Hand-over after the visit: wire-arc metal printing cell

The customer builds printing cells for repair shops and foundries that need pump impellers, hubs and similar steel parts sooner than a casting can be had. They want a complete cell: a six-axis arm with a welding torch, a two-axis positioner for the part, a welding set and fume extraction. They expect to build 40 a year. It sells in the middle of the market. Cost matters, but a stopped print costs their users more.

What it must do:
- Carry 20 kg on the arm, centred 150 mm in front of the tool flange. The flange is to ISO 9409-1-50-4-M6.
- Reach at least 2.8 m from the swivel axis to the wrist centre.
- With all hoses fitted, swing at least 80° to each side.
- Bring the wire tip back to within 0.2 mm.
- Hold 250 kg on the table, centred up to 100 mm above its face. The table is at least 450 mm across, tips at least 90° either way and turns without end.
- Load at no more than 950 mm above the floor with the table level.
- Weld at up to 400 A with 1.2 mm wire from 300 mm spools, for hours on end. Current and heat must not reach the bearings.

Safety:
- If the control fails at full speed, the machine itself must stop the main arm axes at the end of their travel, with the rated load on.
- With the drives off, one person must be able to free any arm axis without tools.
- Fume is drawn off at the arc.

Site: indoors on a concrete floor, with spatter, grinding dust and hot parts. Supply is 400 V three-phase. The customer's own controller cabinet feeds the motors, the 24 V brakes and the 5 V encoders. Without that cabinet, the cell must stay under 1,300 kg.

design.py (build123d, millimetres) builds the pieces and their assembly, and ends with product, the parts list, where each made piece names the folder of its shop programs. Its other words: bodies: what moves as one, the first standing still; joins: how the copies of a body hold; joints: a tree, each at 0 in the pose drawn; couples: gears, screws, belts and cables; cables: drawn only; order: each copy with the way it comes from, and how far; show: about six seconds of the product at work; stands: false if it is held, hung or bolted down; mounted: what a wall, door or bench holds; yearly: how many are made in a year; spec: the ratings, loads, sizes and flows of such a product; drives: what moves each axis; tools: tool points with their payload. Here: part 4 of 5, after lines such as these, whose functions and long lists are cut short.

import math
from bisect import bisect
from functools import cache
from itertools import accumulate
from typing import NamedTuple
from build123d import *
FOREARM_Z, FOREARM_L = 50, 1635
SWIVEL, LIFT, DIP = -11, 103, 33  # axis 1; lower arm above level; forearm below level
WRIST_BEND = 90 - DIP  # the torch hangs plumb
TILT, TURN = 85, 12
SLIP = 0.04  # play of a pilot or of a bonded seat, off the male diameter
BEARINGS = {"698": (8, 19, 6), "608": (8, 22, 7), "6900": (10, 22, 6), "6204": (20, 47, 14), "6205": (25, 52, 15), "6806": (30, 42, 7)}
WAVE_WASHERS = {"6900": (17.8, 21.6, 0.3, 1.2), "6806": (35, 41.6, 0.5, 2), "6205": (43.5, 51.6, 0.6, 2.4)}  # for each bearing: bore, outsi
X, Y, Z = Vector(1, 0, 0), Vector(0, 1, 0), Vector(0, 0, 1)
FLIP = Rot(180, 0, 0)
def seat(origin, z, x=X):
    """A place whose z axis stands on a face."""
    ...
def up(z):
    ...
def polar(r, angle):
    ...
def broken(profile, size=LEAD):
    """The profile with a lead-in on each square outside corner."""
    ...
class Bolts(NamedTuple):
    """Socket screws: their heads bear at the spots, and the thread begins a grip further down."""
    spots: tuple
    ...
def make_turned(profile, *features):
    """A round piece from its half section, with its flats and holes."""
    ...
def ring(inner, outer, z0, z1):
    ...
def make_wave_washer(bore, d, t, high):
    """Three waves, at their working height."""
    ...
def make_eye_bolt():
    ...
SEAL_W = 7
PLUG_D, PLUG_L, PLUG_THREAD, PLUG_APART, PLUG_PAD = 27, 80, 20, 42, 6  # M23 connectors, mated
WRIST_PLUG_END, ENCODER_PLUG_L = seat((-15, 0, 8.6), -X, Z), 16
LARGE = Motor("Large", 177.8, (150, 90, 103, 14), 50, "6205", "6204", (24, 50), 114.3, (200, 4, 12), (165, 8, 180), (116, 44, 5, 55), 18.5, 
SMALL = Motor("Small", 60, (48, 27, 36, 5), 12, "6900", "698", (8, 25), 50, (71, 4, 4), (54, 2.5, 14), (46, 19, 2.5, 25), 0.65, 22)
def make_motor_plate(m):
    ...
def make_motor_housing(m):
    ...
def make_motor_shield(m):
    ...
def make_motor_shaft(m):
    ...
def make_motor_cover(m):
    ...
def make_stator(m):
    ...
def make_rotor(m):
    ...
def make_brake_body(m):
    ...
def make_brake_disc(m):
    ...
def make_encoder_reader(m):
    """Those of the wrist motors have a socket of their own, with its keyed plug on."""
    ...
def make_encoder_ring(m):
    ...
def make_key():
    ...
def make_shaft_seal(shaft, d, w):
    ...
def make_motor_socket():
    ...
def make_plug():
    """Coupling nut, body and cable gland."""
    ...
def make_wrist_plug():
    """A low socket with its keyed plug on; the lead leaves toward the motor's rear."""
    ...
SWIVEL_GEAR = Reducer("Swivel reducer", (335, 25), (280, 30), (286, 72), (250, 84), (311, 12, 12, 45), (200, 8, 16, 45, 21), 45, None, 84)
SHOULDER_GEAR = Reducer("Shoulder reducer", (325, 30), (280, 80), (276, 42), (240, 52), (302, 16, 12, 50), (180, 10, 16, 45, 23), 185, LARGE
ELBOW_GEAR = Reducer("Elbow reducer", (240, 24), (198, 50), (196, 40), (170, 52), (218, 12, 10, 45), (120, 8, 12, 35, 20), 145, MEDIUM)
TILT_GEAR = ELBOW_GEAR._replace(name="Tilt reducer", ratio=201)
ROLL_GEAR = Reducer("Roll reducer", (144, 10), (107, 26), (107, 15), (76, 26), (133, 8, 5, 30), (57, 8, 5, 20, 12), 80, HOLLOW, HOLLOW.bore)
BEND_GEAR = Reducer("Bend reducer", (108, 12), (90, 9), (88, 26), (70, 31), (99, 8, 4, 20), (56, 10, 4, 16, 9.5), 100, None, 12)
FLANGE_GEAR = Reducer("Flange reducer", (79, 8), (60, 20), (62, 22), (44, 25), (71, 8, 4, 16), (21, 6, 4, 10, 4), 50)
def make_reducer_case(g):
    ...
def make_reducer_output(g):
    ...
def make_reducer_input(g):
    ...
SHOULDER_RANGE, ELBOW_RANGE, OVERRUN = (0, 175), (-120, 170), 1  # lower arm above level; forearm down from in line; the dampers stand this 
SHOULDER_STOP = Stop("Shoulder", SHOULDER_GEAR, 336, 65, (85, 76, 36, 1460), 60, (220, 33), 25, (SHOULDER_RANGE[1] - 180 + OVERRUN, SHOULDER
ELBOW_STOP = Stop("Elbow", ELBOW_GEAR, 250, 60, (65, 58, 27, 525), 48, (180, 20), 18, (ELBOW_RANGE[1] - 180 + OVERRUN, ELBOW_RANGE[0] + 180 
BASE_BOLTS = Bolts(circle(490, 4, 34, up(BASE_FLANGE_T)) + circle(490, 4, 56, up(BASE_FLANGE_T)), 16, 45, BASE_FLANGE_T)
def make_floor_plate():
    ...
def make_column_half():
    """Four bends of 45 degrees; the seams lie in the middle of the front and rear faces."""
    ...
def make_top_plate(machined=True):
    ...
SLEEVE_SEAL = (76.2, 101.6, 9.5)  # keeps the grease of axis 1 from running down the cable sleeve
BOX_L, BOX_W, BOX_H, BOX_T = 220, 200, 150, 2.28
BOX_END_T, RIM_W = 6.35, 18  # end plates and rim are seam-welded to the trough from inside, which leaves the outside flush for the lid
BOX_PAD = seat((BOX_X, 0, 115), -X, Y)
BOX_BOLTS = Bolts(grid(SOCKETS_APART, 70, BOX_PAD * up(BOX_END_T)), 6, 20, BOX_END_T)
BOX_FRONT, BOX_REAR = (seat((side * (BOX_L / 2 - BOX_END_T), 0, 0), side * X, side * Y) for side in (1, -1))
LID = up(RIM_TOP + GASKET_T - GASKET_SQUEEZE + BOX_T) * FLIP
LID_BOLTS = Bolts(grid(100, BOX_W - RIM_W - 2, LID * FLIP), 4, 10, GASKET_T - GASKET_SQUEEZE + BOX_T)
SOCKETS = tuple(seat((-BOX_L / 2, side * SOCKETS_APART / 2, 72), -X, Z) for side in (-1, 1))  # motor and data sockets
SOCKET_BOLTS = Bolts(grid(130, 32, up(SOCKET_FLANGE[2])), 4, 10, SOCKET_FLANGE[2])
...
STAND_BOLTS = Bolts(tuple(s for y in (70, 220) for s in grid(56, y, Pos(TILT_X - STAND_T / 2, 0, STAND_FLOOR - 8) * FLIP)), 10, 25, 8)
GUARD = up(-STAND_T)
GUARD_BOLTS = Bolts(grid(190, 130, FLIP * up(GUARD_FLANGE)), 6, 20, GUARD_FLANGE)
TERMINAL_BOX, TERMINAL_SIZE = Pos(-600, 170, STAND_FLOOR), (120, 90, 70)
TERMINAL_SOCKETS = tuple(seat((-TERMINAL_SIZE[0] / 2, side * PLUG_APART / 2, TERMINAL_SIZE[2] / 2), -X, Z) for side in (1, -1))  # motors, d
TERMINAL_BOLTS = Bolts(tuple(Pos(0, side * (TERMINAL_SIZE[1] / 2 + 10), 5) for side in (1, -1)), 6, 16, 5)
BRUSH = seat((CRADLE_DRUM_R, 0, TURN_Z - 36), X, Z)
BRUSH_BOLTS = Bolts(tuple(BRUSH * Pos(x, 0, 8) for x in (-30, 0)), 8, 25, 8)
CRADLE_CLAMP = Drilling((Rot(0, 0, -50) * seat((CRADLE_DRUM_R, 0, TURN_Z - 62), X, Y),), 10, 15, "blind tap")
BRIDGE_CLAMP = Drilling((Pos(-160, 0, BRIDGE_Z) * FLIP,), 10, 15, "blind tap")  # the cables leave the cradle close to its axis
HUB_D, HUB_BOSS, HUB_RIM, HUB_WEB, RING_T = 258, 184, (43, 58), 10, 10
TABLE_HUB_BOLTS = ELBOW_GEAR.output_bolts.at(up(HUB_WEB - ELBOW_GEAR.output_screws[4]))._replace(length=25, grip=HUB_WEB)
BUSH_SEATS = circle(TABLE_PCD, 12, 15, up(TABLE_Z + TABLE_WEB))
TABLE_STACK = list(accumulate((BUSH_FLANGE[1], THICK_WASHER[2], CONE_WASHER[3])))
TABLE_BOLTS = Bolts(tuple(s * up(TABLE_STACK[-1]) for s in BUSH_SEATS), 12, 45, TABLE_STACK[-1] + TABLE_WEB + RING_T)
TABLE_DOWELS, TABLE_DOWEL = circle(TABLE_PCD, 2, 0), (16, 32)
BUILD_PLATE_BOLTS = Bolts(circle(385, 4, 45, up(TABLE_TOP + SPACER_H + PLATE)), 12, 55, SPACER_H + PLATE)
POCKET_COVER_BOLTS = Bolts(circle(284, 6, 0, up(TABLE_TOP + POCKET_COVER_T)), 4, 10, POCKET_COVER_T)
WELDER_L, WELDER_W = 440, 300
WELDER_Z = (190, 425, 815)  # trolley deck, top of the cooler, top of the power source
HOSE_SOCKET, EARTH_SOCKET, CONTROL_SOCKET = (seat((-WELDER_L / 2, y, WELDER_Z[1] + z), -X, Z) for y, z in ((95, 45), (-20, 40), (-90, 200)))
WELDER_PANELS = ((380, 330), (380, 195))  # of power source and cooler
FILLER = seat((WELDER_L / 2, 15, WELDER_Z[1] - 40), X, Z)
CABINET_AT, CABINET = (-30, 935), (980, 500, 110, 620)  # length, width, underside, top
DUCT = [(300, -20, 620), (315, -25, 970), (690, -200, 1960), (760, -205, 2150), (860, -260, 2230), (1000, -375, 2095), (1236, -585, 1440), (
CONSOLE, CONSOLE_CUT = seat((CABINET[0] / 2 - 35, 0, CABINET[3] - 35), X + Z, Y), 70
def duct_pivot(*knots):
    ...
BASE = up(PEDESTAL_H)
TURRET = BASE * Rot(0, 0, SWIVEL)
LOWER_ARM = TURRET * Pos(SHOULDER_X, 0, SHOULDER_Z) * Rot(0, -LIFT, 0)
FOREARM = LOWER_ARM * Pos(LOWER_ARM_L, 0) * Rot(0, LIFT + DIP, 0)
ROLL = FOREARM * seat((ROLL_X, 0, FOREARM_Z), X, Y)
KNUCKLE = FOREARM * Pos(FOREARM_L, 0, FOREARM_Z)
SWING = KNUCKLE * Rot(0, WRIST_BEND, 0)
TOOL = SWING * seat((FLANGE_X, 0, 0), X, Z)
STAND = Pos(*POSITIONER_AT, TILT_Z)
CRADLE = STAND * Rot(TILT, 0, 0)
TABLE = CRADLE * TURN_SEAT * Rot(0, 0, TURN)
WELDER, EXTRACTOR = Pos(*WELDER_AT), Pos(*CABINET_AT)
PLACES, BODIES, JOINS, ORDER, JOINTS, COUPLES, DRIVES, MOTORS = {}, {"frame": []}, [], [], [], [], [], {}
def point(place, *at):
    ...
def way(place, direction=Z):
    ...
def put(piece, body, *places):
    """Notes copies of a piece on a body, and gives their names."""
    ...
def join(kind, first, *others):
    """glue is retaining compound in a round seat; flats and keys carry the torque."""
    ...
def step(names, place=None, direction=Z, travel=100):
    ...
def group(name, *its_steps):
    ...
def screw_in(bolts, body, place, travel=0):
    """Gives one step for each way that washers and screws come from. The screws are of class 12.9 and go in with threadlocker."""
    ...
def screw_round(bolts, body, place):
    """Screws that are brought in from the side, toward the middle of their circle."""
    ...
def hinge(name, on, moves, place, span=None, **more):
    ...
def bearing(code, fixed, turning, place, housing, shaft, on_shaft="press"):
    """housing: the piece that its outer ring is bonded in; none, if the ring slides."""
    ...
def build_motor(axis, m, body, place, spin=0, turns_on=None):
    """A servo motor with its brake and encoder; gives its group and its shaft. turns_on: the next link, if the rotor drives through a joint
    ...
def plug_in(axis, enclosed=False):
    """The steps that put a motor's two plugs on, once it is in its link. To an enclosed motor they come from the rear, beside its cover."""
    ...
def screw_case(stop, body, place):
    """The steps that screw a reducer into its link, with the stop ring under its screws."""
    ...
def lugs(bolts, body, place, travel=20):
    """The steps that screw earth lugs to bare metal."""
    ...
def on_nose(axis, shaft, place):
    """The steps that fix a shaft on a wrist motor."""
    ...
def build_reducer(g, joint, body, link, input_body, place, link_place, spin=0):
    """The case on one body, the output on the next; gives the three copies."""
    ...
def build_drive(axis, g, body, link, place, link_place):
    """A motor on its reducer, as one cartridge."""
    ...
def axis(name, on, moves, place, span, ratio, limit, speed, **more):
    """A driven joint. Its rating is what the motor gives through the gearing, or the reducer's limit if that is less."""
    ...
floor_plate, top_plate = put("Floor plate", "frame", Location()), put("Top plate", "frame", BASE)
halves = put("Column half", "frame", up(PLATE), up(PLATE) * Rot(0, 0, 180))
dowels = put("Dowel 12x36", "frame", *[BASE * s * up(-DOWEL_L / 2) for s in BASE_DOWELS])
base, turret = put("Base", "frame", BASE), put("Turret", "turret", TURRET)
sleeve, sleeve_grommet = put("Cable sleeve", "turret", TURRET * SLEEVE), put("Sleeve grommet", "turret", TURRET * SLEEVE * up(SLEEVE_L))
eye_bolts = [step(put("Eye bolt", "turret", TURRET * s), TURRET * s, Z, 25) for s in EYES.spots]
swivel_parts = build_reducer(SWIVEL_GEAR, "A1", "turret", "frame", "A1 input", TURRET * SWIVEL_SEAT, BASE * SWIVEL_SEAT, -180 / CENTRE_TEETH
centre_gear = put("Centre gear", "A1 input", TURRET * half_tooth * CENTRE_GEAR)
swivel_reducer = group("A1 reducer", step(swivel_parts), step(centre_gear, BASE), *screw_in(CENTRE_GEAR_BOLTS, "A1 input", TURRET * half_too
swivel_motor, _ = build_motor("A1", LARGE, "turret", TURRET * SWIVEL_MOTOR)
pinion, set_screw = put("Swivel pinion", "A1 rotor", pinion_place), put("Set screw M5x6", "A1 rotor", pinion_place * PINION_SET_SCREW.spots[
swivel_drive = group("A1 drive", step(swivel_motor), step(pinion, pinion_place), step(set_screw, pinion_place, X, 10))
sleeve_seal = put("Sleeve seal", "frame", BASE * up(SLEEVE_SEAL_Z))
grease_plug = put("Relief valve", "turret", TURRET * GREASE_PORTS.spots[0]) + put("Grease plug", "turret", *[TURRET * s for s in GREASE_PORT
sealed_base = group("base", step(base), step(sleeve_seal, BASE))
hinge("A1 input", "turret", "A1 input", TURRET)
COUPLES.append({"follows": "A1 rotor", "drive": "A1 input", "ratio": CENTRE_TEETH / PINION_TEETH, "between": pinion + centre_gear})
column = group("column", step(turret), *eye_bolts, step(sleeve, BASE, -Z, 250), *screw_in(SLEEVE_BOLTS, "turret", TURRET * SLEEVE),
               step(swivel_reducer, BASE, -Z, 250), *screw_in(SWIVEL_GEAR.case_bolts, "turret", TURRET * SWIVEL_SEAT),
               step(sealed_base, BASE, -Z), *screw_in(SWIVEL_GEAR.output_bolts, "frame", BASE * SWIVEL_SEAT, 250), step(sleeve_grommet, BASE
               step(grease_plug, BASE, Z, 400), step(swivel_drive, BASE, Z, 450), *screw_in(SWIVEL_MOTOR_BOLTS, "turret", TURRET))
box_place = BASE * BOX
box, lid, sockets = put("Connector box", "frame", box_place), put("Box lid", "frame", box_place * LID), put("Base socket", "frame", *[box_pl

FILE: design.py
standoffs = put("Standoff", "frame", *[box_place * s * up(BOX_T) for s in BOARD_HOLES])
board_place = box_place * up(BOX_T + STANDOFF_H)
board = put("Brake release board", "frame", board_place)
harness_grommet = put("Box grommet", "frame", BASE * BOX_PAD * up(BOX_END_T))
box_front, box_rear = put("Box front plate", "frame", box_place * BOX_FRONT), put("Box socket plate", "frame", box_place * BOX_REAR)
box_rim, gasket = put("Box rim", "frame", box_place), put("Lid gasket", "frame", box_place)
join("weld", box + box_rim, box_front, box_rear)
join("weld", box, box_rim)
join("glue", gasket, box_rim)
join("press", harness_grommet, box_front)


def earthed(sheet, nuts, bolt, place):
    """The steps that press the nuts into a sheet, and screw an earth lug to its bare metal."""
    names = put("Clinch nut", "frame", *[place * s for s in nuts.spots])
    join("press", sheet, names)
    return [*[step([name], place * s, -Z, 10) for name, s in zip(names, nuts.spots)], *lugs(bolt, "frame", place, 200)]


def button(name, place):
    """The steps that put a button into the lid."""
    body, key, nut = put("Button body", "frame", place), put("Button", name, place), put("Button nut", "frame", place)
    JOINTS.append({"name": name, "type": "slide", "on": "frame", "moves": name, "at": point(place), "axis": way(place, -Z), "range": [0, BUTTON_TRAVEL]})
    return [step(body + key, place, Z, 40), step(nut, place, -Z, 40)]


buttons = [s for name, spot in zip([*[f"release {k + 1}" for k in range(6)], "enable"], BUTTONS) for s in button(name, box_place * spot)]
fitted_lid = group("lid", step(lid), *earthed(lid, LID_NUTS, LID_EARTH, box_place * LID), *buttons)
fitted_box = group("box", step(box), step(box_front, BASE, X), step(box_rear, BASE, -X), step(box_rim, BASE), step(gasket, BASE),
                   *earthed(box, BOX_NUTS, EARTH_BOLT, box_place), step(harness_grommet, BASE, -X, 30), step(standoffs, BASE),
                   *screw_in(Bolts(tuple(s * FLIP for s in BOARD_HOLES), 3, 6, BOX_T), "frame", box_place), step(board, BASE, Z, 200),
                   *screw_in(Bolts(BOARD_HOLES, 3, 6, BOARD_T), "frame", board_place * up(BOARD_T)))

# axes 2 and 3
shoulder_drive = build_drive("A2", SHOULDER_GEAR, "turret", "lower arm", TURRET * SHOULDER_SEAT, LOWER_ARM * ARM_SHOULDER)
elbow_drive = build_drive("A3", ELBOW_GEAR, "forearm", "lower arm", FOREARM * ELBOW_SEAT, LOWER_ARM * ARM_ELBOW)
lower_arm, elbow = put("Lower arm", "lower arm", LOWER_ARM), put("Elbow housing", "forearm", FOREARM)
elbow_cover, grommet = put("Elbow cover", "forearm", FOREARM * ELBOW_COVER * FLIP), put("Grommet", "forearm", FOREARM * ELBOW_INLET)
arm_plugs = put("Grease plug", "lower arm", *[LOWER_ARM * s for ports in ARM_GREASE_PORTS for s in ports.spots])
arm_grommet = put("Grommet", "lower arm", LOWER_ARM * ARM_OUTLET)
hub_clamp = put("Harness clamp", "lower arm", LOWER_ARM * HUB_CLAMP.spots[0])
arm_unit = group("lower arm", step(lower_arm), step(hub_clamp, TURRET, -Y, 150), *lugs(ARM_EARTH, "lower arm", LOWER_ARM, 150))
join("press", grommet, elbow)
join("press", arm_grommet, lower_arm)
elbow_unit = group("elbow", step(elbow), step(elbow_drive, FOREARM, -Y, 300), *screw_case(ELBOW_STOP, "forearm", FOREARM * ELBOW_SEAT), step(grommet, FOREARM, -Y, 30),
                   *plug_in("A3", True), step(elbow_cover, FOREARM, Y, 40), *screw_in(ELBOW_COVER_BOLTS, "forearm", FOREARM * ELBOW_COVER))

# bulkhead in the elbow's mouth
bulkhead_place = FOREARM * BULKHEAD
pairs = lambda part: [name for kind, k in (("Power", 0), ("Encoder", 1)) for name in put(f"{kind} {part}", "forearm", *[bulkhead_place * s for s in BULKHEAD_SOCKETS.spots[k::2]])]
bulkhead = group("bulkhead", step(put("Bulkhead", "forearm", bulkhead_place)), *lugs(BULKHEAD_EARTH, "forearm", bulkhead_place), step(pairs("socket"), ROLL, Z, 20))
bulkhead_plugs = pairs("plug")

# axis 4
tube, wrist_housing = put("Forearm tube", "forearm", FOREARM * TUBE), put("Wrist housing", "forearm", ROLL)
roll_drive = build_drive("A4", ROLL_GEAR, "forearm", "knuckle", ROLL, ROLL)
spindle, spindle_disc = put("Roll spindle", "knuckle", ROLL), put("Spindle disc", "knuckle", ROLL)
liner = put("Cable liner", "knuckle", ROLL * up(LINER_TOP - LINER_L))
spindle_pins = put("Spring pin 5x20", "knuckle", *[ROLL * s * up(-0.1) for s in SPINDLE_PINS])
spindle_bearing = bearing("100x116", "forearm", "knuckle", ROLL * up(SPINDLE_BEARING_Z), [], spindle, "glue")
join("press", spindle_disc, spindle_pins)
join("glue", spindle_disc, spindle, liner)
spindle_unit = group("spindle", step(spindle), step(spindle_disc, ROLL, -Z), *[step([name], ROLL * s, Z, 20) for name, s in zip(spindle_pins, SPINDLE_PINS)], step(liner, ROLL, -Z, 200), step(spindle_bearing, ROLL, -Z, 400))

# axis 5: motor, bevel gears, and the strain wave reducer last, which divides their backlash by its ratio; the rotor's turn puts the pinion's teeth between those of the crown gear
knuckle, cap = put("Knuckle", "knuckle", KNUCKLE), put("Knuckle cap", "knuckle", KNUCKLE * CAP_SEAT)
bevel_ratio, bend_spin = BEVEL_TEETH[1] / BEVEL_TEETH[0], 180 / BEVEL_TEETH[0]
bend_seat, bend_turned = KNUCKLE * BEND_SEAT, KNUCKLE * BEND_MOTOR * Rot(0, 0, bend_spin)
bend_motor, _ = build_motor("A5", SMALL, "knuckle", KNUCKLE * BEND_MOTOR, bend_spin)
bend_parts = build_reducer(BEND_GEAR, "A5", "knuckle", "swing", "A5 input", bend_seat, SWING * BEND_SEAT)
pinion_shaft, bend_pinion = put("Pinion shaft", "A5 rotor", bend_turned), put("Bend pinion", "A5 rotor", bend_turned * up(APEX_Z) * FLIP)
pinion_bearing = bearing("6204", "knuckle", "A5 rotor", bend_turned * up(PINION_BEARING_Z[0]), [], pinion_shaft)
crown = put("Crown gear", "A5 input", KNUCKLE * CROWN)
bevel_plugs = [step(put(piece, "knuckle", KNUCKLE * s), KNUCKLE * s, Z, 20) for piece, s in zip(("Filler plug", "Relief valve"), BEVEL_PORTS.spots)]
join("glue", bend_pinion, pinion_shaft)
join("glue", crown, bend_parts[2:])
hinge("A5 input", "knuckle", "A5 input", KNUCKLE * CROWN * FLIP)
COUPLES.append({"follows": "A5 rotor", "drive": "A5 input", "ratio": -bevel_ratio, "between": bend_pinion + crown})
pinion_unit = group("pinion", step(pinion_shaft), step(pinion_bearing, bend_turned), step(bend_pinion, bend_turned))
bend_drive = group("A5 drive", step(bend_motor), *on_nose("A5", pinion_unit, bend_turned))
bend_reducer = group("A5 reducer", step(bend_parts), step(crown, KNUCKLE, Y, 20))
knuckle_unit = group("knuckle", step(knuckle), *lugs(KNUCKLE_EARTH, "knuckle", KNUCKLE), step(bend_drive, KNUCKLE, -X, 200), *screw_in(SMALL.mount_bolts, "knuckle", KNUCKLE * BEND_MOTOR), *bevel_plugs)

# axis 6: its motor stands in the knuckle, so that no lead crosses axis 5; belt shaft, belt, mitre gears and a strain wave reducer
swing_body, belt_cover = put("Swing body", "swing", SWING), put("Belt cover", "swing", SWING * CHEEK)
belt_place, idler_place = KNUCKLE * FLANGE_MOTOR, SWING * IDLER
flange_motor, _ = build_motor("A6", SMALL, "knuckle", belt_place, turns_on="swing")
belt_shaft, eccentric = put("Belt shaft", "A6 rotor", belt_place), put("Idler eccentric", "swing", idler_place)
belt_bearing = bearing("608", "swing", "A6 rotor", SWING * CROWN * up(CROSS_BEARINGS[1]), [], belt_shaft)
belt_seal = put("Shaft seal 10", "swing", SWING * BELT_SEAL)
idler = put("Idler outer ring", "A6 idler", idler_place * up(IDLER_FOOT)) + put("Idler inner ring", "swing", idler_place * up(IDLER_FOOT))
flange_seat, cross = SWING * FLANGE_SEAT, SWING * CROSS
flange_parts = build_reducer(FLANGE_GEAR, "A6", "swing", "tool", "A6 input", flange_seat, TOOL * up(-FLANGE_T - FLANGE_GEAR.output[1]), 180 / MITRE_TEETH)
cross_shaft = put("Cross shaft", "A6 cross shaft", cross)
cross_mitre, input_mitre = put("Mitre gear", "A6 cross shaft", cross), put("Mitre gear", "A6 input", SWING * seat((CROSS_X, 0, 0), X, Y) * Rot(0, 0, 180 / MITRE_TEETH))
cross_bearings = [bearing("608", "swing", "A6 cross shaft", cross * up(z), swing_body, cross_shaft) for z in CROSS_BEARINGS]
motor_pulley, cross_pulley = put("Pulley", "A6 rotor", belt_place * up(BELT_SHAFT_PULLEY)), put("Pulley", "A6 cross shaft", cross * up(PULLEY_Z))
belt, flange = put("Belt", "swing", SWING * CROWN * up(PULLEY_Z + 1.5)), put("Tool flange", "tool", TOOL)
mitre_shim = put("Shim 6x12", "A6 input", flange_seat * up(-FLANGE_GEAR.back[1] - MITRE_SHIM[2]))
join("press", belt_seal, swing_body)
join("glue", cross_shaft, cross_mitre)
join("glue", input_mitre, flange_parts[2:])
join("glue", eccentric, idler[1:])
pulley_screws = [step(put("Set screw M3x4", body, place * PULLEY_SET_SCREW.spots[0] * up(SLIP / -2 - 1)), place, X, 8)
                 for body, place in (("A6 rotor", belt_place * up(BELT_SHAFT_PULLEY)), ("A6 cross shaft", cross * up(PULLEY_Z)))]
hinge("A6 idler", "swing", "A6 idler", idler_place)
hinge("A6 input", "swing", "A6 input", flange_seat)
hinge("A6 cross shaft", "swing", "A6 cross shaft", cross)
COUPLES.append({"follows": "A6 cross shaft", "drive": "A6 input", "ratio": -1, "between": cross_mitre + input_mitre})
COUPLES.append({"follows": "A6 rotor", "drive": "A6 cross shaft", "between": motor_pulley + cross_pulley, "belt": belt[0]})
COUPLES.append({"follows": "A6 idler", "drive": "A6 cross shaft", "between": idler[:1] + cross_pulley, "belt": belt[0], "crossed": True})
cross_unit = group("cross shaft", step(cross_shaft), step(cross_bearings[0], cross, -Z), step(cross_bearings[1], cross), step(cross_mitre, cross, -Z))
flange_unit = group("A6 reducer", step(flange_parts), step(mitre_shim, flange_seat, -Z), step(input_mitre, flange_seat, -Z))
swing_unit = group("swing", step(swing_body), step(cross_unit, cross), step(flange_unit, flange_seat), *screw_in(FLANGE_GEAR.case_bolts, "swing", flange_seat), step(flange, TOOL), *screw_in(FLANGE_BOLTS, "tool", TOOL))
flange_drive = group("A6 drive", step(flange_motor), *on_nose("A6", belt_shaft, belt_place))
wrist = [step(knuckle_unit, ROLL, Z, 160), *screw_round(KNUCKLE_BOLTS, "knuckle", ROLL), step(bend_reducer, bend_seat), *screw_in(BEND_GEAR.case_bolts, "knuckle", bend_seat),
         step(swing_unit, bend_seat, Z, 150), *screw_in(HUB_BOLTS, "swing", SWING), step(flange_drive, KNUCKLE, Y, 150), *screw_in(SMALL.mount_bolts, "knuckle", belt_place),
         step(belt_seal, cross), step(belt_bearing, cross), step(motor_pulley + cross_pulley, cross), *pulley_screws,
         {"put": belt, "in_place": "wound"},  # slack, it is worked over the pulleys' flanges before the idler goes in
         step(group("idler", step(eccentric), step(idler, cross)), cross), *screw_in(IDLER_BOLT, "swing", idler_place),
         step(belt_cover, cross), *screw_in(BELT_COVER_BOLTS, "swing", SWING), step(cap, KNUCKLE, Y), *screw_in(CAP_BOLTS, "knuckle", KNUCKLE * CAP_SEAT)]

# torch and weld camera
insulator, crash_box, holder = put("Insulator", "tool", TOOL), put("Crash box", "tool", TOOL), put("Torch holder", "tool", TOOL)
flange_dowel, box_dowel, holder_dowel = (put("Dowel 6x16", "tool", TOOL * spot * up(-8)) for spot in (FLANGE_DOWEL, CRASH_BOX_DOWEL, HOLDER_DOWEL))
drive, neck, tip, nozzle = (put(piece, "tool", TOOL * Pos(TORCH_X, 0)) for piece in ("Torch drive", "Torch neck", "Contact tip", "Gas nozzle"))
side_arm, camera_tube, camera = put("Side arm", "tool", TOOL), put("Camera tube", "tool", TOOL * CAMERA), put("Weld camera", "tool", TOOL * CAMERA)
join("press", flange_dowel, flange)
join("press", crash_box, box_dowel, holder_dowel)
join("clamp", holder, drive)
crash_unit = group("collision switch", step(crash_box), step(box_dowel, TOOL, -Z), step(holder_dowel, TOOL))
torch = group("torch", step(drive), step(neck, TOOL), step(tip, TOOL), step(nozzle, TOOL, Z, 120))
camera_unit = group("camera", step(camera_tube), step(camera, TOOL * CAMERA, Z, 270), *screw_in(CAMERA_BOLTS, "tool", TOOL * CAMERA))

# wire feeder and hose holders
bracket, feeder = put("Feeder bracket", "forearm", FOREARM * BRACKET), put("Wire feeder", "forearm", FOREARM) + put("Feeder door", "forearm", FOREARM)
hose_pad, post_pad = LOWER_ARM * HOSE_PAD, LOWER_ARM * POST_PAD
post_top = post_pad * up(POST_L) * Rot(0, 0, -50)
hose_plate, buffer, post = put("Hose plate", "lower arm", hose_pad), put("Wire buffer", "lower arm", hose_pad), put("Hose post", "lower arm", post_pad)
hose_clamps, post_clamp = put("Hose clamp", "lower arm", *[hose_pad * s for s in HOSE_CLAMPS]), put("Hose clamp", "lower arm", post_top)
post_stud = put("Stud M10x30", "lower arm", post_pad * up(16))
hose_holder = group("hose plate", step(hose_plate), step(put("Harness clamp", "lower arm", hose_pad * PLATE_CLAMP.spots[0]), hose_pad, -Z, 20))

# positioner
foot, stand, cradle = put("Foot plate", "frame", STAND), put("Stand", "frame", STAND), put("Cradle", "cradle", CRADLE)
tilt_drive = build_drive("tilt", TILT_GEAR, "frame", "cradle", STAND * TILT_SEAT, CRADLE * TILT_SEAT)
turn_drive = build_drive("turn", ELBOW_GEAR, "cradle", "table", CRADLE * TURN_SEAT, TABLE)
tilt_guard, turn_guard = put("Tilt motor guard", "frame", STAND * TILT_SEAT * GUARD), put("Turn motor guard", "cradle", CRADLE * TURN_SEAT * GUARD)
table, impeller = put("Table", "table", TABLE), put("Impeller", "table", TABLE)
table_hub, table_ring = put("Table hub", "table", TABLE), put("Table insulator", "table", TABLE)
table_dowels = put("Insulating dowel", "table", *[TABLE * s * up(HUB_RIM[0] + 2) for s in TABLE_DOWELS])
table_stack = [step(put(piece, "table", *[TABLE * s * up(z) for s in BUSH_SEATS]), TABLE) for piece, z in zip(("Insulating bush", "Thick washer", "Spring washer"), (0, *TABLE_STACK))]
join("press", table_dowels, table_hub)
spacers = put("Plate spacer", "table", *[TABLE * s for s in BUILD_PLATE_BOLTS.tapped().spots])
pocket_cover = put("Pocket cover", "table", TABLE)
brush, terminal_box = put("Return brush", "cradle", CRADLE * BRUSH), put("Terminal box", "frame", STAND * TERMINAL_BOX)
loop_clamp = STAND * FOOT_CLAMPS.spots[0] * Rot(0, 0, -90)
foot_clamps = put("Harness clamp", "frame", loop_clamp) + put("Cable clamp", "frame", STAND * FOOT_CLAMPS.spots[1])
cradle_clamp, bridge_clamp = put("Cable clamp", "cradle", CRADLE * CRADLE_CLAMP.spots[0]), put("Harness clamp", "cradle", CRADLE * BRIDGE_CLAMP.spots[0])
stand_unit = group("stand", step(stand), step(foot, STAND, -Z), *screw_in(STAND_BOLTS, "frame", STAND))

# power source and fume extractor, with their wheels fixed
trolley, cooler, power_source = (put(piece, "frame", WELDER) for piece in ("Trolley", "Cooler", "Power source"))
panels = [name for piece, z, (_, height) in zip(("Power source panel", "Cooler panel"), WELDER_Z[1::-1], WELDER_PANELS)
          for name in put(piece, "frame", *[WELDER * seat((-15, side * WELDER_W / 2, z + 15 + height / 2), side * Y) for side in (1, -1)])]
display = put("Power source display", "frame", WELDER * seat((WELDER_L / 2 - 55, 0, WELDER_Z[2] - 55), X + Z, Y))
unwinder = [name for piece in ("Unwinder", "Unwinder door", "Unwinder window", "Spool housing") for name in put(piece, "frame", WELDER)]
welder = trolley + cooler + power_source + panels + display + unwinder + put("Filler cap", "frame", WELDER * FILLER)
latches = [seat((CABINET[0] / 2, -120, 440), X, Z), seat((CABINET[0] / 2, 50, 440), X, Z), seat((-150, -CABINET[1] / 2, 465), -Y)]
extractor = [*[name for piece in ("Extractor", "Extractor lid", "Extractor handle") for name in put(piece, "frame", EXTRACTOR)], *put("Extractor console", "frame", EXTRACTOR * CONSOLE),
             *put("Extractor latch", "frame", *[EXTRACTOR * s for s in latches])]

# the fume arm is set by hand at its swivel, elbow and wrist, and their friction discs hold it; it is swung clear of the torch before its elbow opens far
for piece, body in (("Duct swivel", "lower duct"), ("Lower duct", "lower duct"), ("Duct elbow", "lower duct"), ("Upper duct", "upper duct"), ("Duct wrist", "upper duct"), ("Hood", "hood")):
    extractor += put(piece, body, EXTRACTOR)
hinge("duct swivel", "frame", "lower duct", EXTRACTOR * Pos(DUCT[0]), [0, 180], holds_by=["Extractor-1", "Duct swivel-1"])
hinge("duct elbow", "lower duct", "upper duct", EXTRACTOR * duct_pivot(2, 3, 4, 5), [-60, 0], after={"duct swivel": 45}, flexes="Duct elbow-1", holds_by=["Duct elbow-1", "Upper duct-1"])
hinge("duct wrist", "upper duct", "hood", EXTRACTOR * duct_pivot(6, 7), [-30, 20], flexes="Duct wrist-1", holds_by=["Duct wrist-1", "Hood-1"])

ORDER += [
    step(floor_plate), step(halves[:1], BASE), step(halves[1:], BASE, Y), step(top_plate, BASE), step(dowels, BASE), step(column, BASE), *screw_round(BASE_BOLTS, "frame", BASE),
    step(fitted_box, BASE, -X), *screw_in(BOX_BOLTS, "frame", BASE, BOX_L + 20), step(sockets, BASE, -X, 40), *[s for socket in SOCKETS for s in screw_in(SOCKET_BOLTS, "frame", box_place * socket)],
    {"put": fitted_lid, "path": [[0, 0, BUTTON_TABS], [-300, 0, 0]]}, *screw_in(LID_BOLTS, "frame", box_place),
    step(shoulder_drive, TURRET, -Y, 400), *screw_case(SHOULDER_STOP, "turret", TURRET * SHOULDER_SEAT), *plug_in("A1"), *plug_in("A2"),
    step(arm_unit, TURRET, -Y), *screw_in(SHOULDER_GEAR.output_bolts, "lower arm", LOWER_ARM * ARM_SHOULDER),
    step(arm_grommet, TURRET, Y, 30), step(elbow_unit, TURRET, Y), *screw_in(ELBOW_GEAR.output_bolts, "lower arm", LOWER_ARM * ARM_ELBOW), step(arm_plugs, TURRET, -Y, 200),
    step(bulkhead, ROLL), *screw_in(BULKHEAD_BOLTS, "forearm", bulkhead_place), step(bulkhead_plugs, ROLL, Z, 20),
    step(tube, ROLL), *screw_in(TUBE_BOLTS, "forearm", FOREARM * TUBE), step(roll_drive, ROLL, Z, 160), step(wrist_housing, ROLL), *screw_in(WRIST_BOLTS, "forearm", ROLL),
    step(spindle_unit, ROLL, Z, 400), *screw_in(ROLL_GEAR.output_bolts, "knuckle", ROLL, 300), *wrist,
    step(flange_dowel, TOOL), step(insulator, TOOL), *screw_in(INSULATOR_BOLTS, "tool", TOOL), step(crash_unit, TOOL),
    *screw_round(CRASH_BOX_BOLTS, "tool", TOOL), step(holder, TOOL), *screw_in(HOLDER_BOLTS, "tool", TOOL), step(torch, TOOL), *screw_in(CLAMP_BOLT, "tool", TOOL), step(side_arm, TOOL, Z, 30), step(camera_unit, TOOL * CAMERA, -X, 30),

    step(bracket, FOREARM), *screw_in(BRACKET_BOLTS, "forearm", FOREARM), step(feeder, FOREARM), *screw_in(FEEDER_BOLTS, "forearm", FOREARM),
    step(hose_holder, hose_pad), *screw_in(HOSE_PLATE_BOLTS, "lower arm", hose_pad), step(hose_clamps, hose_pad), step(buffer, hose_pad), *screw_in(BUFFER_BOLTS, "lower arm", hose_pad),
    step(post_stud, post_pad), step(post, post_pad), step(post_clamp, post_pad),
    step(stand_unit, STAND), step(terminal_box + foot_clamps, STAND), *screw_in(TERMINAL_BOLTS, "frame", STAND * TERMINAL_BOX),
    step(tilt_drive, STAND, X, 300), *screw_in(TILT_GEAR.case_bolts, "frame", STAND * TILT_SEAT), step(tilt_guard, STAND, -X, 200), *screw_in(GUARD_BOLTS, "frame", STAND * TILT_SEAT * GUARD),
    step(cradle, STAND, X), *screw_in(TILT_GEAR.output_bolts, "cradle", CRADLE * TILT_SEAT), step(turn_drive, CRADLE, Z, 300), *screw_in(ELBOW_GEAR.case_bolts, "cradle", CRADLE * TURN_SEAT),
    step(turn_guard, CRADLE, -Z, 200), *screw_in(GUARD_BOLTS, "cradle", CRADLE * TURN_SEAT * GUARD), step(brush, CRADLE, X), *screw_in(BRUSH_BOLTS, "cradle", CRADLE),
    step(cradle_clamp, CRADLE * CRADLE_CLAMP.spots[0], Z, 30), step(bridge_clamp, CRADLE, -Z, 30), *plug_in("tilt"), *plug_in("turn"),
    step(table_hub, TABLE), *screw_in(TABLE_HUB_BOLTS, "table", TABLE), step(table_dowels, TABLE), step(table_ring, TABLE), step(table, TABLE), *table_stack, *screw_in(TABLE_BOLTS, "table", TABLE),
    step(pocket_cover, TABLE), *screw_in(POCKET_COVER_BOLTS, "table", TABLE), step(spacers, TABLE), step(impeller, TABLE), *screw_in(BUILD_PLATE_BOLTS, "table", TABLE),
    step(welder, BASE, -Y), step(extractor, BASE, Y),
]

# ranges are measured from the pose. These are the bare arm's: with the hose package on, the controller holds axis 1 to 90 and axes 4 and 6 to 180 each way,
# keeps the lower arm above level, and the torch off the positioner
across = lambda link: link * seat((0, 0, 0), Y)
axis("A1", "frame", "turret", BASE, [-185 - SWIVEL, 185 - SWIVEL], SWIVEL_GEAR.ratio * CENTRE_TEETH / PINION_TEETH, 1960, 130)
axis("A2", "turret", "lower arm", across(LOWER_ARM), [LIFT - angle for angle in SHOULDER_RANGE[::-1]], SHOULDER_GEAR.ratio, 3136, 110)
axis("A3", "lower arm", "forearm", across(FOREARM), [angle - LIFT - DIP for angle in ELBOW_RANGE], ELBOW_GEAR.ratio, 1568, 140)
axis("A4", "forearm", "knuckle", ROLL, [-360, 360], ROLL_GEAR.ratio, 63, 255)
axis("A5", "knuckle", "swing", across(SWING), [-135 - WRIST_BEND, 135 - WRIST_BEND], BEND_GEAR.ratio * bevel_ratio, 67, 270)
axis("A6", "swing", "tool", TOOL, [-360, 360], FLANGE_GEAR.ratio, 21, 407, **{"with": "A5"})
axis("tilt", "frame", "cradle", STAND * seat((0, 0, 0), X, Y), [-110 - TILT, 110 - TILT], TILT_GEAR.ratio, 1568, 90)
axis("turn", "cradle", "table", TABLE, None, ELBOW_GEAR.ratio, 1568, 130)
JOINTS.sort(key=lambda joint: joint["name"] not in MOTORS)

# ---------------------------------------------------------------- cables and hoses
def way_on(body, place, *points):
    return [(body, (place * Pos(p)).position) for p in points]


def headings(stops):
    legs = [b - a for (_, a), (_, b) in zip(stops, stops[1:])]
    return [v.normalized() for v in (legs[0], *(a / a.length ** 2 + b / b.length ** 2 for a, b in zip(legs, legs[1:])), legs[-1])]


def beside(stops, u, v=0):
    """The same way, moved sideways within its bundle."""
    side, out = Y, []
    for (body, at), heading in zip(stops, headings(stops)):
        side = (side - heading * side.dot(heading)).normalized()
        out.append((body, at + side * u + heading.cross(side) * v))
    return out


def cable(d, *ways, finish="black rubber"):
    stops = [stop for part in ways for stop in part]
    return {"d": d, "finish": finish, "through": [[body, [round(v, 1) for v in at], [round(v, 3) for v in heading]] for (body, at), heading in zip(stops, headings(stops))]}


def plug(name, k):
    """The last straight length into a motor's power (0) or encoder (1) plug."""
    body, place, m, _ = MOTORS[name]
    return way_on(body, place * m.plug_spots[k], (0, 0, PLUG_L + 8), (0, 0, PLUG_L))


def motor_leads(body, place, m, _):
    """Inside the cover: from the power plug to the stator and to the brake, and from the encoder plug to the encoder."""
    r, y, z, windings = m.brake[0] / 2, PLUG_APART / 2, m.plug_spots[0].position.Z, m.stack_z[1] - m.stator[3]
    ways = [(4, [(r + 8, y, z + 1), (r + 3.5, y, z + 4), (r + 1, y - 1, z + 13), (r + 1.6, y - 4, z + 24), (r + 3.4, 1, m.brake_z - 8), (r + 3.5, 0, m.brake_z), (r + 3.5, 0, windings)]),
            (2, [(r + 8, y + 4, z + 2), (r + 1, y + 7, z + 8), (math.sqrt(r * r - (y + 10) ** 2) + 1, y + 10, z + 18)]),
            (3, [(r + 8, -y, z - 5), (r - 2, -y + 1, z - 7), (29, -10, z - 8)])]
    return [cable(d, way_on(body, place, *points)) for d, points in ways]


def wrist_plug(name, k):
    """The same for a wrist motor."""
    body, place, m, _ = MOTORS[name]
    return way_on(body, place * (m.encoder_socket * up(ENCODER_PLUG_L) if k else m.lead_spot * WRIST_PLUG_END), (0, 0, 2), (0, 0, 0))


def wrist_motor_leads(body, place, m, _):
    """From the socket: the phases through the housing to the winding, and the brake's two cores past the shield."""
    r, z, y = m.lead_spot.position.X, m.lead_spot.position.Z, 5.5
    brake = [(r + 2.6, y, z - 5), (r + 2.6, y, z - 9), (r + 2.6, y, m.brake_z - 2), (r + 0.2, y, m.brake_z - 8), (math.sqrt(m.brake[0] ** 2 / 4 - y * y), y, m.brake_z - 11)]
    return [cable(3, way_on(body, place, (r, 0, z), (m.stator[0] / 2 - 3, 0, z))), cable(2, way_on(body, place, *brake))]


def strand(stops, k):
    """One of ten places round the harness's middle cable; thick and thin leads take turns."""
    return beside(stops, *polar(9, 36 * k))


def through(body, clamp, height=CABLE_CLAMP_H, sense=-1):
    return way_on(body, clamp * up(height), (-16 * sense, 0, 0), (16 * sense, 0, 0))


def in_liner(y, z):
    """A lead's place in the bundle that lies in a loose coil in the forearm tube, and then in the liner. The coil takes up the turns of axis 4, and gives when the knuckle is drawn out."""
    coil = [(*polar(COIL_R * min(k / 7, 1), 150 - 60 * k), COIL_Z - COIL_PITCH * k / 6) for k in range(19)]
    liner = way_on("knuckle", ROLL, (0, 0, LINER_TOP + 12), (0, 0, -40), (0, 0, -138))
    return beside(liner + way_on("forearm", ROLL, *coil), y, -z)[::-1]


def along_tube(angle):
    """A lead of motor 4 lies in one wide turn along the forearm tube's wall. It gives, so that the motor is plugged in before it enters the tube."""
    return way_on("forearm", ROLL, *[(*polar(SLACK_R, angle + 60 * k), SLACK_Z + SLACK_PITCH * k / 6) for k in range(7)])


def at_bulkhead(k):
    """Into the back of a socket."""
    return way_on("forearm", bulkhead_place * BULKHEAD_SOCKETS.spots[k], (0, 0, -50), (0, 0, -8))


def off_bulkhead(k):
    """Out of its plug."""
    return way_on("forearm", bulkhead_place * BULKHEAD_SOCKETS.spots[k], (0, 0, PLUG_L), (0, 0, PLUG_L + 6))


def to_lug(body, place, *points):
    """The last of an earth lead, in its lug's coordinates."""
    return way_on(body, place, *points, (21, 0, 2.5), (18, 0, 2.5))


def from_socket(k, y, z):
    """From a pin of the motor (0) or data (1) socket."""
    return way_on("frame", box_place * SOCKETS[k], (z, y, -22), (z, y, -42))


POWER_D, MEDIUM_POWER_D, ENCODER_D, WRIST_LEAD_D, SIGNAL_D, EARTH_D = 11, 9, 7, 6, 4, 3.5
COIL_R, COIL_PITCH, COIL_Z = 32, 84, -170
SLACK_R, SLACK_PITCH, SLACK_Z = 52, 180, -470
BACK_LUG, FRONT_LUG = (bulkhead_place * s for s in BULKHEAD_EARTH.tapped().spots)
TRUNK = way_on("frame", BASE, (-240, 0, 115), (-180, 0, 115), (-125, 0, 113), (-62, 0, 102), (-18, 0, 118)) + way_on("turret", TURRET, (0, 0, 162), (0, 0, 220), (0, 0, 320), (0, 0, 372))
ELBOW_LOOP = way_on("forearm", FOREARM, (60, -146, -240), (-85, -148, -230), (-205, -150, -130), (-250, -146, -20), (-226, -138, 48), (-184, -127, 64))
SHOULDER_WAY = [*TRUNK, *way_on("turret", TURRET, (0, -16, 408), (0, -55, 420), (10, -170, 410), (50, -290, 415), (85, -345, 485)), *way_on("lower arm", LOWER_ARM, (-45, -305, 40), (-25, -232, 10))]
ARM_WAY = [*SHOULDER_WAY, *through("lower arm", LOWER_ARM * HUB_CLAMP.spots[0], HARNESS_CLAMP_H, 1), *way_on("lower arm", LOWER_ARM, (170, -214, 0), (300, -240, 0), (500, -286, 0)),
           *through("lower arm", hose_pad * PLATE_CLAMP.spots[0], HARNESS_CLAMP_H, 1),
           *way_on("lower arm", LOWER_ARM, (780, -282, 0), (900, -266, 0), (985, -262, 0), (1028, -245, 0), (1040, -215, 0), (1040, -190, 0), (1046, -156, 24)), *ELBOW_LOOP[:4]]
ELBOW_WAY = [*ARM_WAY, *ELBOW_LOOP[4:], *way_on("forearm", FOREARM, (-165, -98, 66), (-163, -60, 67), (-138, -14, 90), (-80, 0, 116), (0, 0, 118), (80, 0, 112))]
FOREARM_WAY = ELBOW_WAY + way_on("forearm", FOREARM, (250, 0, 75), (400, 0, FOREARM_Z))
TOOL_WAY = [*ARM_WAY, *way_on("forearm", FOREARM, (-205, -146, 110), (-90, -132, 185), (60, -118, 150), (180, -118, 90), (370, -110, 95), (600, -110, 110), (730, -70, 140), (820, -50, 195), (915, -50, 243),
                              (1010, -50, 314), (1140, -45, 465)),
            *way_on("tool", TOOL, (-40, 15, -805), (68, 15, -715), (132, 15, -580), (152, 15, -470), (182, 20, -372), (247, 20, -225), (261, 20, -136), (233, 10, -65))]
TILT_LOOP = [*through("cradle", CRADLE * BRIDGE_CLAMP.spots[0], HARNESS_CLAMP_H), *way_on("cradle", CRADLE, (-212, -6, 38)),
             *way_on("frame", STAND, (-230, -18, -70), (-226, -55, -190), (-225, -125, -330), (-225, -95, -455), (-225, 10, -498)), *through("frame", loop_clamp, HARNESS_CLAMP_H)]  # it hangs between hub and drum, where nothing sweeps
HOSE_ARM = [*[stop for s in HOSE_CLAMPS for stop in through("lower arm", hose_pad * s, HOSE_CLAMP_H, 1)], *way_on("lower arm", LOWER_ARM, (870, -420, 55), (985, -460, 70))]
HOSE_LOOP = [*through("lower arm", post_top, HOSE_CLAMP_H, 1), *way_on("lower arm", LOWER_ARM, (1140, -430, -125), (1068, -362, -215)),
             *way_on("forearm", FOREARM, (420, -268, -45), (590, -210, 14), (795, -185, 142), (890, -140, 320), (850, -70, 520), (715, -20, 605), (600, 0, 525))]
TORCH_WAY = [*way_on("forearm", FOREARM, (930, -5, 345), (1040, -10, 420), (1150, -10, 495)), *way_on("tool", TOOL, (-50, 0, -768), (45, 0, -690), (100, 0, -570), (120, 0, -417), (115, 0, -184))]
FLOOR_WAY = way_on("frame", Location(), (490, 290, 9), (370, 285, 9), (180, 450, 9), (20, 440, 9), (-300, 440, 9))

# Rails, all from the controller's cabinet through the base sockets (motor, data) and the positioner's terminal box:
#   400 V three-phase, 40 A, 27 kVA: eight servo amplifiers, for motors of 23 kW in all. Peak currents: A1, A2 24 A on 4 x 2.5 mm2; A3, tilt, turn 12 A on 4 x 1.5;
#     A4 3 A, A5 and A6 2 A on 4 x 0.75, by way of the bulkhead in the elbow. The motor socket has two modules of 40 A, two of 16 A and two of 10 A.
#   24 V, 10 A: the eight brakes, each on its own output of the controller and on two cores of its motor's power cable; those of the arm
#     pass the brake release board. A1, A2 1.1 A; A3, tilt, turn 0.8 A; A4 0.5 A; A5, A6 0.4 A.
#     Each brake's lead runs from the motor socket to the board and back; the splices to the power cables are left out
#   24 V, 5 A: the board's own feed, live only with the drives off and the controller's key at "release". One person then frees an axis, without a tool,
#     by the enable button and that axis' button in the box's lid. A diode in each channel keeps the controller's outputs from feeding the board.
#   5 V, 2 A: the eight encoders, each by its own lead to a serial input of its amplifier; the board's 3.6 V cell backs those of the arm.
#   Earth: a core in each power cable, to its motor's housing; and leads of 2.5 mm2 to lugs on box, lid, lower arm, bulkhead and knuckle, 0.04 ohm to the farthest.
#   The cell's walls are the guard for arm, table and arc, and are left out. The stop button and the door locks are on the controller's
#     two-channel safety input: they cut amplifiers and brake outputs, and arc and wire through the power source's control cable,
#     which also carries the fieldbus. The collision switch (24 V, on a stop input) and the weld camera have their leads to the data socket.
# Controller, power source and extractor each have their own breaker and earth core.
# From the power source (400 V, 32 A), in the hose package: welding current to 500 A on 70 mm2, back through spacers, table, brush and earth cable;
#   60 V, 3 A for wire feeder and torch drive; 24 V, 1 A for the wire buffer; gas and cooling water.
CABLES = [
    cable(POWER_D, from_socket(0, -8, 46), beside(TRUNK, 19.5, 6), way_on("turret", TURRET, (-10, 50, 440), (-50, 125, 480), (-170, 140, 555), (-310, 120, 600), (-340, 60, 608)), plug("A1", 0)),
    cable(ENCODER_D, from_socket(1, -8, 46), beside(TRUNK, 11, 15), way_on("turret", TURRET, (-18, 45, 455), (-55, 115, 500), (-170, 128, 580), (-320, 110, 625), (-355, 25, 616)), plug("A1", 1)),
    cable(POWER_D, from_socket(0, 8, 46), beside(TRUNK, 19.5, -6), way_on("turret", TURRET, (12, 45, 420), (-5, 130, 440), (-48, 205, 488), (-35, 221, 540)), plug("A2", 0)),
    cable(ENCODER_D, from_socket(1, 8, 46), beside(TRUNK, 11, -15), way_on("turret", TURRET, (22, 40, 432), (0, 125, 456), (-60, 195, 515), (-42, 220, 580)), plug("A2", 1)),
    cable(MEDIUM_POWER_D, from_socket(0, -8, 30), ELBOW_WAY, way_on("forearm", FOREARM, (170, 0, 80), (205, 32, 40), (180, 64, 23)), plug("A3", 0)),
    cable(ENCODER_D, from_socket(1, -8, 32), strand(ELBOW_WAY, 0), way_on("forearm", FOREARM, (175, -10, 70), (215, 20, 10), (182, 62, -18)), plug("A3", 1)),
    cable(HARNESS_D, ARM_WAY[len(TRUNK) + 1:len(SHOULDER_WAY) + 2]), cable(HARNESS_D, ARM_WAY[-6:], ELBOW_LOOP[4:5]),  # sleeves of silicone and glass cloth keep spatter and chafing off both loops
    *[cable((WRIST_LEAD_D, SIGNAL_D)[k % 2], from_socket(k % 2, y, z), strand(FOREARM_WAY, place), at_bulkhead(k))
      for k, (y, z, place) in enumerate(((8, 30, 2), (8, 32, 1), (-8, 18, 4), (-8, 20, 3), (8, 18, 6), (8, 20, 5)))],
    cable(WRIST_LEAD_D, off_bulkhead(0), along_tube(0), way_on("forearm", ROLL, (49, 0, -220), (49, 0, -150)), wrist_plug("A4", 0)),
    cable(SIGNAL_D, off_bulkhead(1), along_tube(50), way_on("forearm", ROLL, (33, 38, -220), (33, 38, -153), (31.5, 33, -127)), wrist_plug("A4", 1)),
    cable(WRIST_LEAD_D, off_bulkhead(2), in_liner(-3.2, 2.4), way_on("knuckle", KNUCKLE, (-326, -15, 1), (-283, -35, 0)), wrist_plug("A5", 0)),
    cable(SIGNAL_D, off_bulkhead(3), in_liner(-4.2, -4.3), way_on("knuckle", KNUCKLE, (-328, -11, -16), (-293.5, -20.5, -36.5), (-271, -21.5, -28.5)), wrist_plug("A5", 1)),
    cable(WRIST_LEAD_D, off_bulkhead(4), in_liner(3.2, 2.4),
          way_on("knuckle", KNUCKLE, (-326, 15, 2.5), (-278, 35, 2.5), (-220, 38.5, 2.5), (-172, 38.5, 2.5), (-110, 38, 2.5), (-60, 33, 1), (-42.5, 40, 2.5), (-34, 55, 4), (-35, 77, 5.5),
                 (-38, 97, 9.5), (-33.5, 113.5, 19.5), (-17.5, 118.5, 30.5), (-2.5, 106, 37)), wrist_plug("A6", 0)),
    cable(SIGNAL_D, off_bulkhead(5), in_liner(4.2, -4.3),
          way_on("knuckle", KNUCKLE, (-326, 15, -4), (-278, 35, -3.5), (-220, 38.5, -3.5), (-172, 38.5, -3.5), (-110, 37, -3.5), (-62, 35, -3.5), (-42, 40, -3.5), (-34.5, 55, -3),
                 (-35.5, 88, 0), (-37, 108, 7.5), (-29, 117, 18)), wrist_plug("A6", 1)),
    cable(EARTH_D, from_socket(0, 0, 8), beside(SHOULDER_WAY, -15.5), to_lug("lower arm", LOWER_ARM * ARM_EARTH.tapped().spots[0], (42, -8, 28), (34, -1, 7)), finish="green plastic"),
    cable(EARTH_D, from_socket(0, 0, 14), strand(FOREARM_WAY, 9), to_lug("forearm", BACK_LUG, (38, 0, 60), (36, 0, 14)), finish="green plastic"),
    cable(EARTH_D, to_lug("forearm", FRONT_LUG, (30, 0, 96), (36, 0, 50), (36, 0, 14))[::-1], in_liner(0, -5.5), way_on("knuckle", KNUCKLE, (-328, 2, -18), (-278, 14, -36)),
          to_lug("knuckle", KNUCKLE * KNUCKLE_EARTH.tapped().spots[0], (25, -16, 53), (39, -20, 10)), finish="green plastic"),
    cable(6, from_socket(1, -8, 6), strand(TOOL_WAY, 8), way_on("tool", TOOL, (195, 10, 22), (185, -35, 100), (275, -72, 212)),
          way_on("tool", TOOL * CAMERA, (36, 22, 190), (46, 0, CAMERA_TUBE_L + 55), (38, 0, CAMERA_TUBE_L + 80), (20, 0, CAMERA_TUBE_L + 85), (4, 0, CAMERA_TUBE_L + 75), (0, 0, CAMERA_TUBE_L + 60), (0, 0, CAMERA_TUBE_L + 56))),
    cable(SIGNAL_D, from_socket(1, 8, 6), strand(TOOL_WAY, 7), way_on("tool", TOOL, (160, 42, -15), (95, 44, 15), (66, 31, INSULATOR_T + 7), (52, 24, INSULATOR_T + 7))),
    *[lead for motor in MOTORS.values() for lead in (motor_leads if motor[2].framed else wrist_motor_leads)(*motor)],
    cable(6, from_socket(0, -10, -4), way_on("frame", board_place, (-50, -12, 54), (-50, 18, 48), (*SUPPLY_PLUG, 22), (*SUPPLY_PLUG, 11))),
    cable(4, from_socket(1, 0, -20), way_on("frame", board_place, (-40, 42, 38), (*BACKUP_PLUG, 18), (*BACKUP_PLUG, 11))),
    *[cable(4, from_socket(0, 0, 5 * k - 34), way_on("frame", board_place, ((x - 64) / 2, -44, 27 + 5 * k), (x - 4, y - 2, 22), (x, y, 11))) for k, (x, y) in enumerate(BRAKE_PLUGS)],
    *[cable(2.5, way_on("frame", board_place * Pos(BUTTON_PLUG), (0, 2.5 * k - 8.75, 9), (-1, 2.5 * k - 5, 18)), beside(way_on("frame", box_place, (58, 44, 34), (10, 74, 46), (2, 78, 72), (26, 76, 92)), 0, 2.6 * k - 8),
            way_on("frame", box_place * spot, (22, -4, -BUTTON_TABS - 17), (5, 0, -BUTTON_TABS - 9), (2, 0, -BUTTON_TABS))) for k, spot in enumerate(BUTTONS)],  # two cores each, with slack to lift the lid
    cable(EARTH_D, from_socket(0, 10, -44), way_on("frame", box_place, (-44, -70, 28), (-34, -72, 12), (-52, -72, BOX_T + 2.5)), finish="green plastic"),
    cable(EARTH_D, from_socket(0, 12, 0), way_on("frame", box_place, (-30, -70, 86), (50, -76, 98), (76, -74, 126)), to_lug("frame", box_place * LID * LID_EARTH.tapped().spots[0], (46, 0, 9)), finish="green plastic"),
    *[cable(d, plug("tilt", k)[::-1], way_on("frame", STAND, (-575, 40 - 42 * k, -280)), way_on("frame", STAND * TERMINAL_BOX, (0, -10 - 20 * k, 110), (0, -10 - 20 * k, TERMINAL_SIZE[2]))) for k, d in enumerate((MEDIUM_POWER_D, ENCODER_D))],
    *[cable(d, plug("turn", k)[::-1], way_on("cradle", CRADLE, (-15 - 25 * k, -195 + 14 * k, -34), (-88, -175 + 10 * k, 0), (-102, -100, 28 + 9 * k), (-108, -32, 38 + 9 * k)), beside(TILT_LOOP, *aside),
            way_on("frame", STAND, (-265, 232 - 10 * k, -494), (-400, 200 - 14 * k, -497)), way_on("frame", STAND * TERMINAL_BOX, (90, -14 * k, 35), (TERMINAL_SIZE[0] / 2, -14 * k, 35)))
      for k, (d, aside) in enumerate(((MEDIUM_POWER_D, (-7, 4.5)), (ENCODER_D, (-7, -4.5))))],
    *[cable(d, way_on("frame", STAND * TERMINAL_BOX * socket, (0, 0, PLUG_L), (0, 0, PLUG_L + 20)), beside(FLOOR_WAY + way_on("frame", Location(), (-560, 460, 9)), aside))
      for socket, d, aside in zip(TERMINAL_SOCKETS, (14, 9), (30, 16))],  # to the controller
    cable(16, way_on("cradle", CRADLE * BRUSH, (26, 22, 26), (22, 52, 22)), through("cradle", CRADLE * CRADLE_CLAMP.spots[0]),
          way_on("cradle", CRADLE, (20, -162, 112), (-60, -150, 88), (-94, -100, 62), (-95, -52, 55), (-109, -18, 54)), beside(TILT_LOOP, 5),
          way_on("frame", STAND, (-250, 250, -500)), through("frame", STAND * FOOT_CLAMPS.spots[1]), way_on("frame", STAND, (-480, 310, -518), (-680, 300, -518), (-790, 225, -521)),
          FLOOR_WAY, way_on("frame", Location(), (-480, 250, 9), (-520, -300, 9), (-560, -640, 20), (-540, -730, 250), (-485, -735, 440)), way_on("frame", WELDER * EARTH_SOCKET, (0, 0, 40), (0, 0, 30))),
    cable(14, way_on("frame", WELDER, (-WELDER_L / 2, 30, 560), (-280, 30, 540), (-365, 40, 300), (-420, 80, 60), (-470, 220, 8), (-480, 420, 7))),  # mains, 5 x 4 mm2
    cable(10, way_on("frame", WELDER, (-WELDER_L / 2, 70, 640), (-275, 70, 625), (-400, 60, 320), (-450, 110, 50), (-495, 270, 6), (-500, 430, 5))),  # shielding gas, from the shop's line
    cable(10, way_on("frame", WELDER * CONTROL_SOCKET, (0, 0, 30), (0, 0, 40)), way_on("frame", WELDER, (-320, -95, 570), (-440, -110, 280), (-500, -60, 40), (-520, 150, 6), (-520, 430, 5))),  # to the controller
    cable(10, way_on("frame", EXTRACTOR, (0, CABINET[1] / 2, 200), (0, 290, 190), (0, 350, 60), (-20, 440, 6), (-60, 600, 5))),  # mains, 5 x 1.5 mm2
    cable(HOSE_D, way_on("frame", WELDER * HOSE_SOCKET, (0, 0, 30), (0, 0, 40)),  # its loop on the floor is the slack for axes 1 and 2
          way_on("frame", Location(), (-545, -590, 410), (-580, -530, 240), (-510, -465, 70), (-340, -445, 23), (-190, -455, 65), (-105, -470, 225), (-43, -485, 470), (9, -490, 845), (5, -480, 1120), (-30, -463, 1387)),
          way_on("lower arm", LOWER_ARM, (370, -395, 50)), HOSE_ARM, HOSE_LOOP, way_on("forearm", FOREARM * FEEDER_INLET, (0, 0, 80), (0, 0, 30))),
    cable(HOSE_D, way_on("forearm", FOREARM * FEEDER_OUTLET, (0, 0, 30), (0, 0, 60)), TORCH_WAY, way_on("tool", TOOL, (TORCH_X, 0, -20), (TORCH_X, 0, 20))),
    cable(8, way_on("frame", WELDER, (215, 90, 1080), (250, 90, 1082)),  # the wire conduit's free bow is its slack
          way_on("frame", Location(), (260, -650, 1170), (560, -750, 1260), (700, -807, 1400), (560, -762, 1500), (200, -600, 1545), (50, -548, 1610)),
          way_on("lower arm", hose_pad, (-240, -16, 180), (-196, -16, 168))),
    cable(8, way_on("lower arm", hose_pad, (214, -16, 178), (260, -16, 205)), way_on("lower arm", LOWER_ARM, (1020, -530, 20), (1130, -515, -10), (1190, -440, -125), (1095, -385, -275)),
          way_on("forearm", FOREARM, (330, -240, 40), (230, -110, 200), (250, -15, 250), (300, 0, 255), (FEEDER_X[0], 0, 255))),
]

ARM_AT = lambda *angles: dict(zip(("A1", "A2", "A3", "A4", "A5", "A6"), angles))
SHOW = [
    {"move": {**ARM_AT(-10, 0, -8, 0, 8, 0), "duct swivel": 22, "duct elbow": -8, "duct wrist": 15}, "seconds": 0.5},
    {"move": {**ARM_AT(17.9, 1, -4.4, 0, 3.4, 75), "tilt": -TILT}, "seconds": 0.9},
    {"move": ARM_AT(17.9, 5.8, -2, 0, -3.8, 75), "seconds": 0.4},
    {"move": {"turn": 200}, "seconds": 1.3, "steady": True},
    {"move": {**ARM_AT(5.9, 6.1, -1, 20.2, -7.1, 75), "tilt": -70, "turn": 260}, "seconds": 0.5},
    {"move": {**ARM_AT(-6, 12.2, -1.8, 40.8, -4, 75), "tilt": -55, "turn": 320}, "seconds": 0.5},
    {"move": {**ARM_AT(-4.1, 18.1, -8.1, 27.5, 11.5, 40), "turn": 450}, "seconds": 1, "steady": True},
    {"move": ARM_AT(-6.6, 15.6, -11.3, 25.6, 17.6, 40), "seconds": 0.3},
    {"move": ARM_AT(-24, 0, -12, 0, 12, 0), "seconds": 0.5},
    {"move": {**ARM_AT(0, 0, 0, 0, 0, 0), "tilt": 0, "duct swivel": 0, "duct elbow": 0, "duct wrist": 0}, "seconds": 0.7},
]

def copies(piece, shape):
    return [place * shape for place in PLACES[piece]]


if __name__ == "__main__":
    assembly = Compound(children=[
        *copies("Floor plate", make_floor_plate()),  # Floor plate
        *copies("Top plate", make_top_plate()),  # Top plate
        *copies("Column half", make_column_half()),  # Column half
        *copies("Base", make_base()),  # Base
        *copies("Turret", make_turret()),  # Turret
        *copies("Cable sleeve", make_turned(SLEEVE_PROFILE, SLEEVE_BOLTS.clear())),  # Cable sleeve
        *copies("Sleeve grommet", make_grommet(round(SLEEVE_BORE))),  # Sleeve grommet
        *copies("Eye bolt", make_eye_bolt()),  # Eye bolt
        *copies("Swivel reducer case", make_reducer_case(SWIVEL_GEAR)),  # Swivel reducer case
        *copies("Swivel reducer output", make_reducer_output(SWIVEL_GEAR)),  # Swivel reducer output
        *copies("Swivel reducer input", make_reducer_input(SWIVEL_GEAR)),  # Swivel reducer input
        *copies("Centre gear", make_centre_gear()),  # Centre gear
        *copies("Large motor housing", make_motor_housing(LARGE)),  # Large motor housing
        *copies("Large motor shield", make_motor_shield(LARGE)),  # Large motor shield
        *copies("Large motor stator", make_stator(LARGE)),  # Large motor stator
        *copies("Large motor shaft", make_motor_shaft(LARGE)),  # Large motor shaft
        *copies("Large motor rotor", make_rotor(LARGE)),  # Large motor rotor
        *copies("Large motor plate", make_motor_plate(LARGE)),  # Large motor plate
        *copies("Large motor brake disc", make_brake_disc(LARGE)),  # Large motor brake disc
        *copies("Large motor encoder ring", make_encoder_ring(LARGE)),  # Large motor encoder ring
        *copies("Large motor brake", make_brake_body(LARGE)),  # Large motor brake
        *copies("Large motor encoder", make_encoder_reader(LARGE)),  # Large motor encoder
        *copies("Shaft seal 25", make_shaft_seal(BEARINGS[LARGE.front][0], LARGE.seal, SEAL_W)),  # Shaft seal 25
        *copies("Shaft seal 10", make_shaft_seal(BEARINGS[SMALL.front][0], SMALL.seal, SEAL_W)),  # Shaft seal 10
        *copies("Wave washer 6205", make_wave_washer(*WAVE_WASHERS["6205"])),  # Wave washer 6205
        *copies("Wave washer 6806", make_wave_washer(*WAVE_WASHERS["6806"])),  # Wave washer 6806
        *copies("Wave washer 6900", make_wave_washer(*WAVE_WASHERS["6900"])),  # Wave washer 6900
        *copies("Large motor cover", make_motor_cover(LARGE)),  # Large motor cover
        *copies("Key", make_key()),  # Key
        *copies("Power plug", make_plug()),  # Power plug
        *copies("Encoder plug", make_plug()),  # Encoder plug
        *copies("Power socket", make_motor_socket()),  # Power socket
        *copies("Encoder socket", make_motor_socket()),  # Encoder socket
        *copies("Wrist motor plug", make_wrist_plug()),  # Wrist motor plug
        *copies("Swivel pinion", make_swivel_pinion()),  # Swivel pinion
        *copies("Set screw M5x6", make_set_screw(5, 6)),  # Set screw M5x6
        *copies("Sleeve seal", make_shaft_seal(*SLEEVE_SEAL)),  # Sleeve seal
        *copies("Grease plug", make_grease_plug()),  # Grease plug
        *copies("Filler plug", make_set_screw(10, 10)),  # Filler plug
        *copies("Relief valve", make_relief_valve()),  # Relief valve
        *copies("Connector box", make_connector_box()),  # Connector box
        *copies("Box front plate", make_box_front()),  # Box front plate
        *copies("Box socket plate", make_socket_plate()),  # Box socket plate
        *copies("Box rim", make_box_rim()),  # Box rim
        *copies("Lid gasket", make_lid_gasket()),  # Lid gasket
        *copies("Box lid", make_box_lid()),  # Box lid
        *copies("Button body", make_button_body()),  # Button body
        *copies("Button", make_turned(broken(ring(0, 12, -0.5, 2.3), 0.25))),  # Button
        *copies("Button nut", make_button_nut()),  # Button nut
        *copies("Base socket", make_socket()),  # Base socket
        *copies("Standoff", make_standoff()),  # Standoff
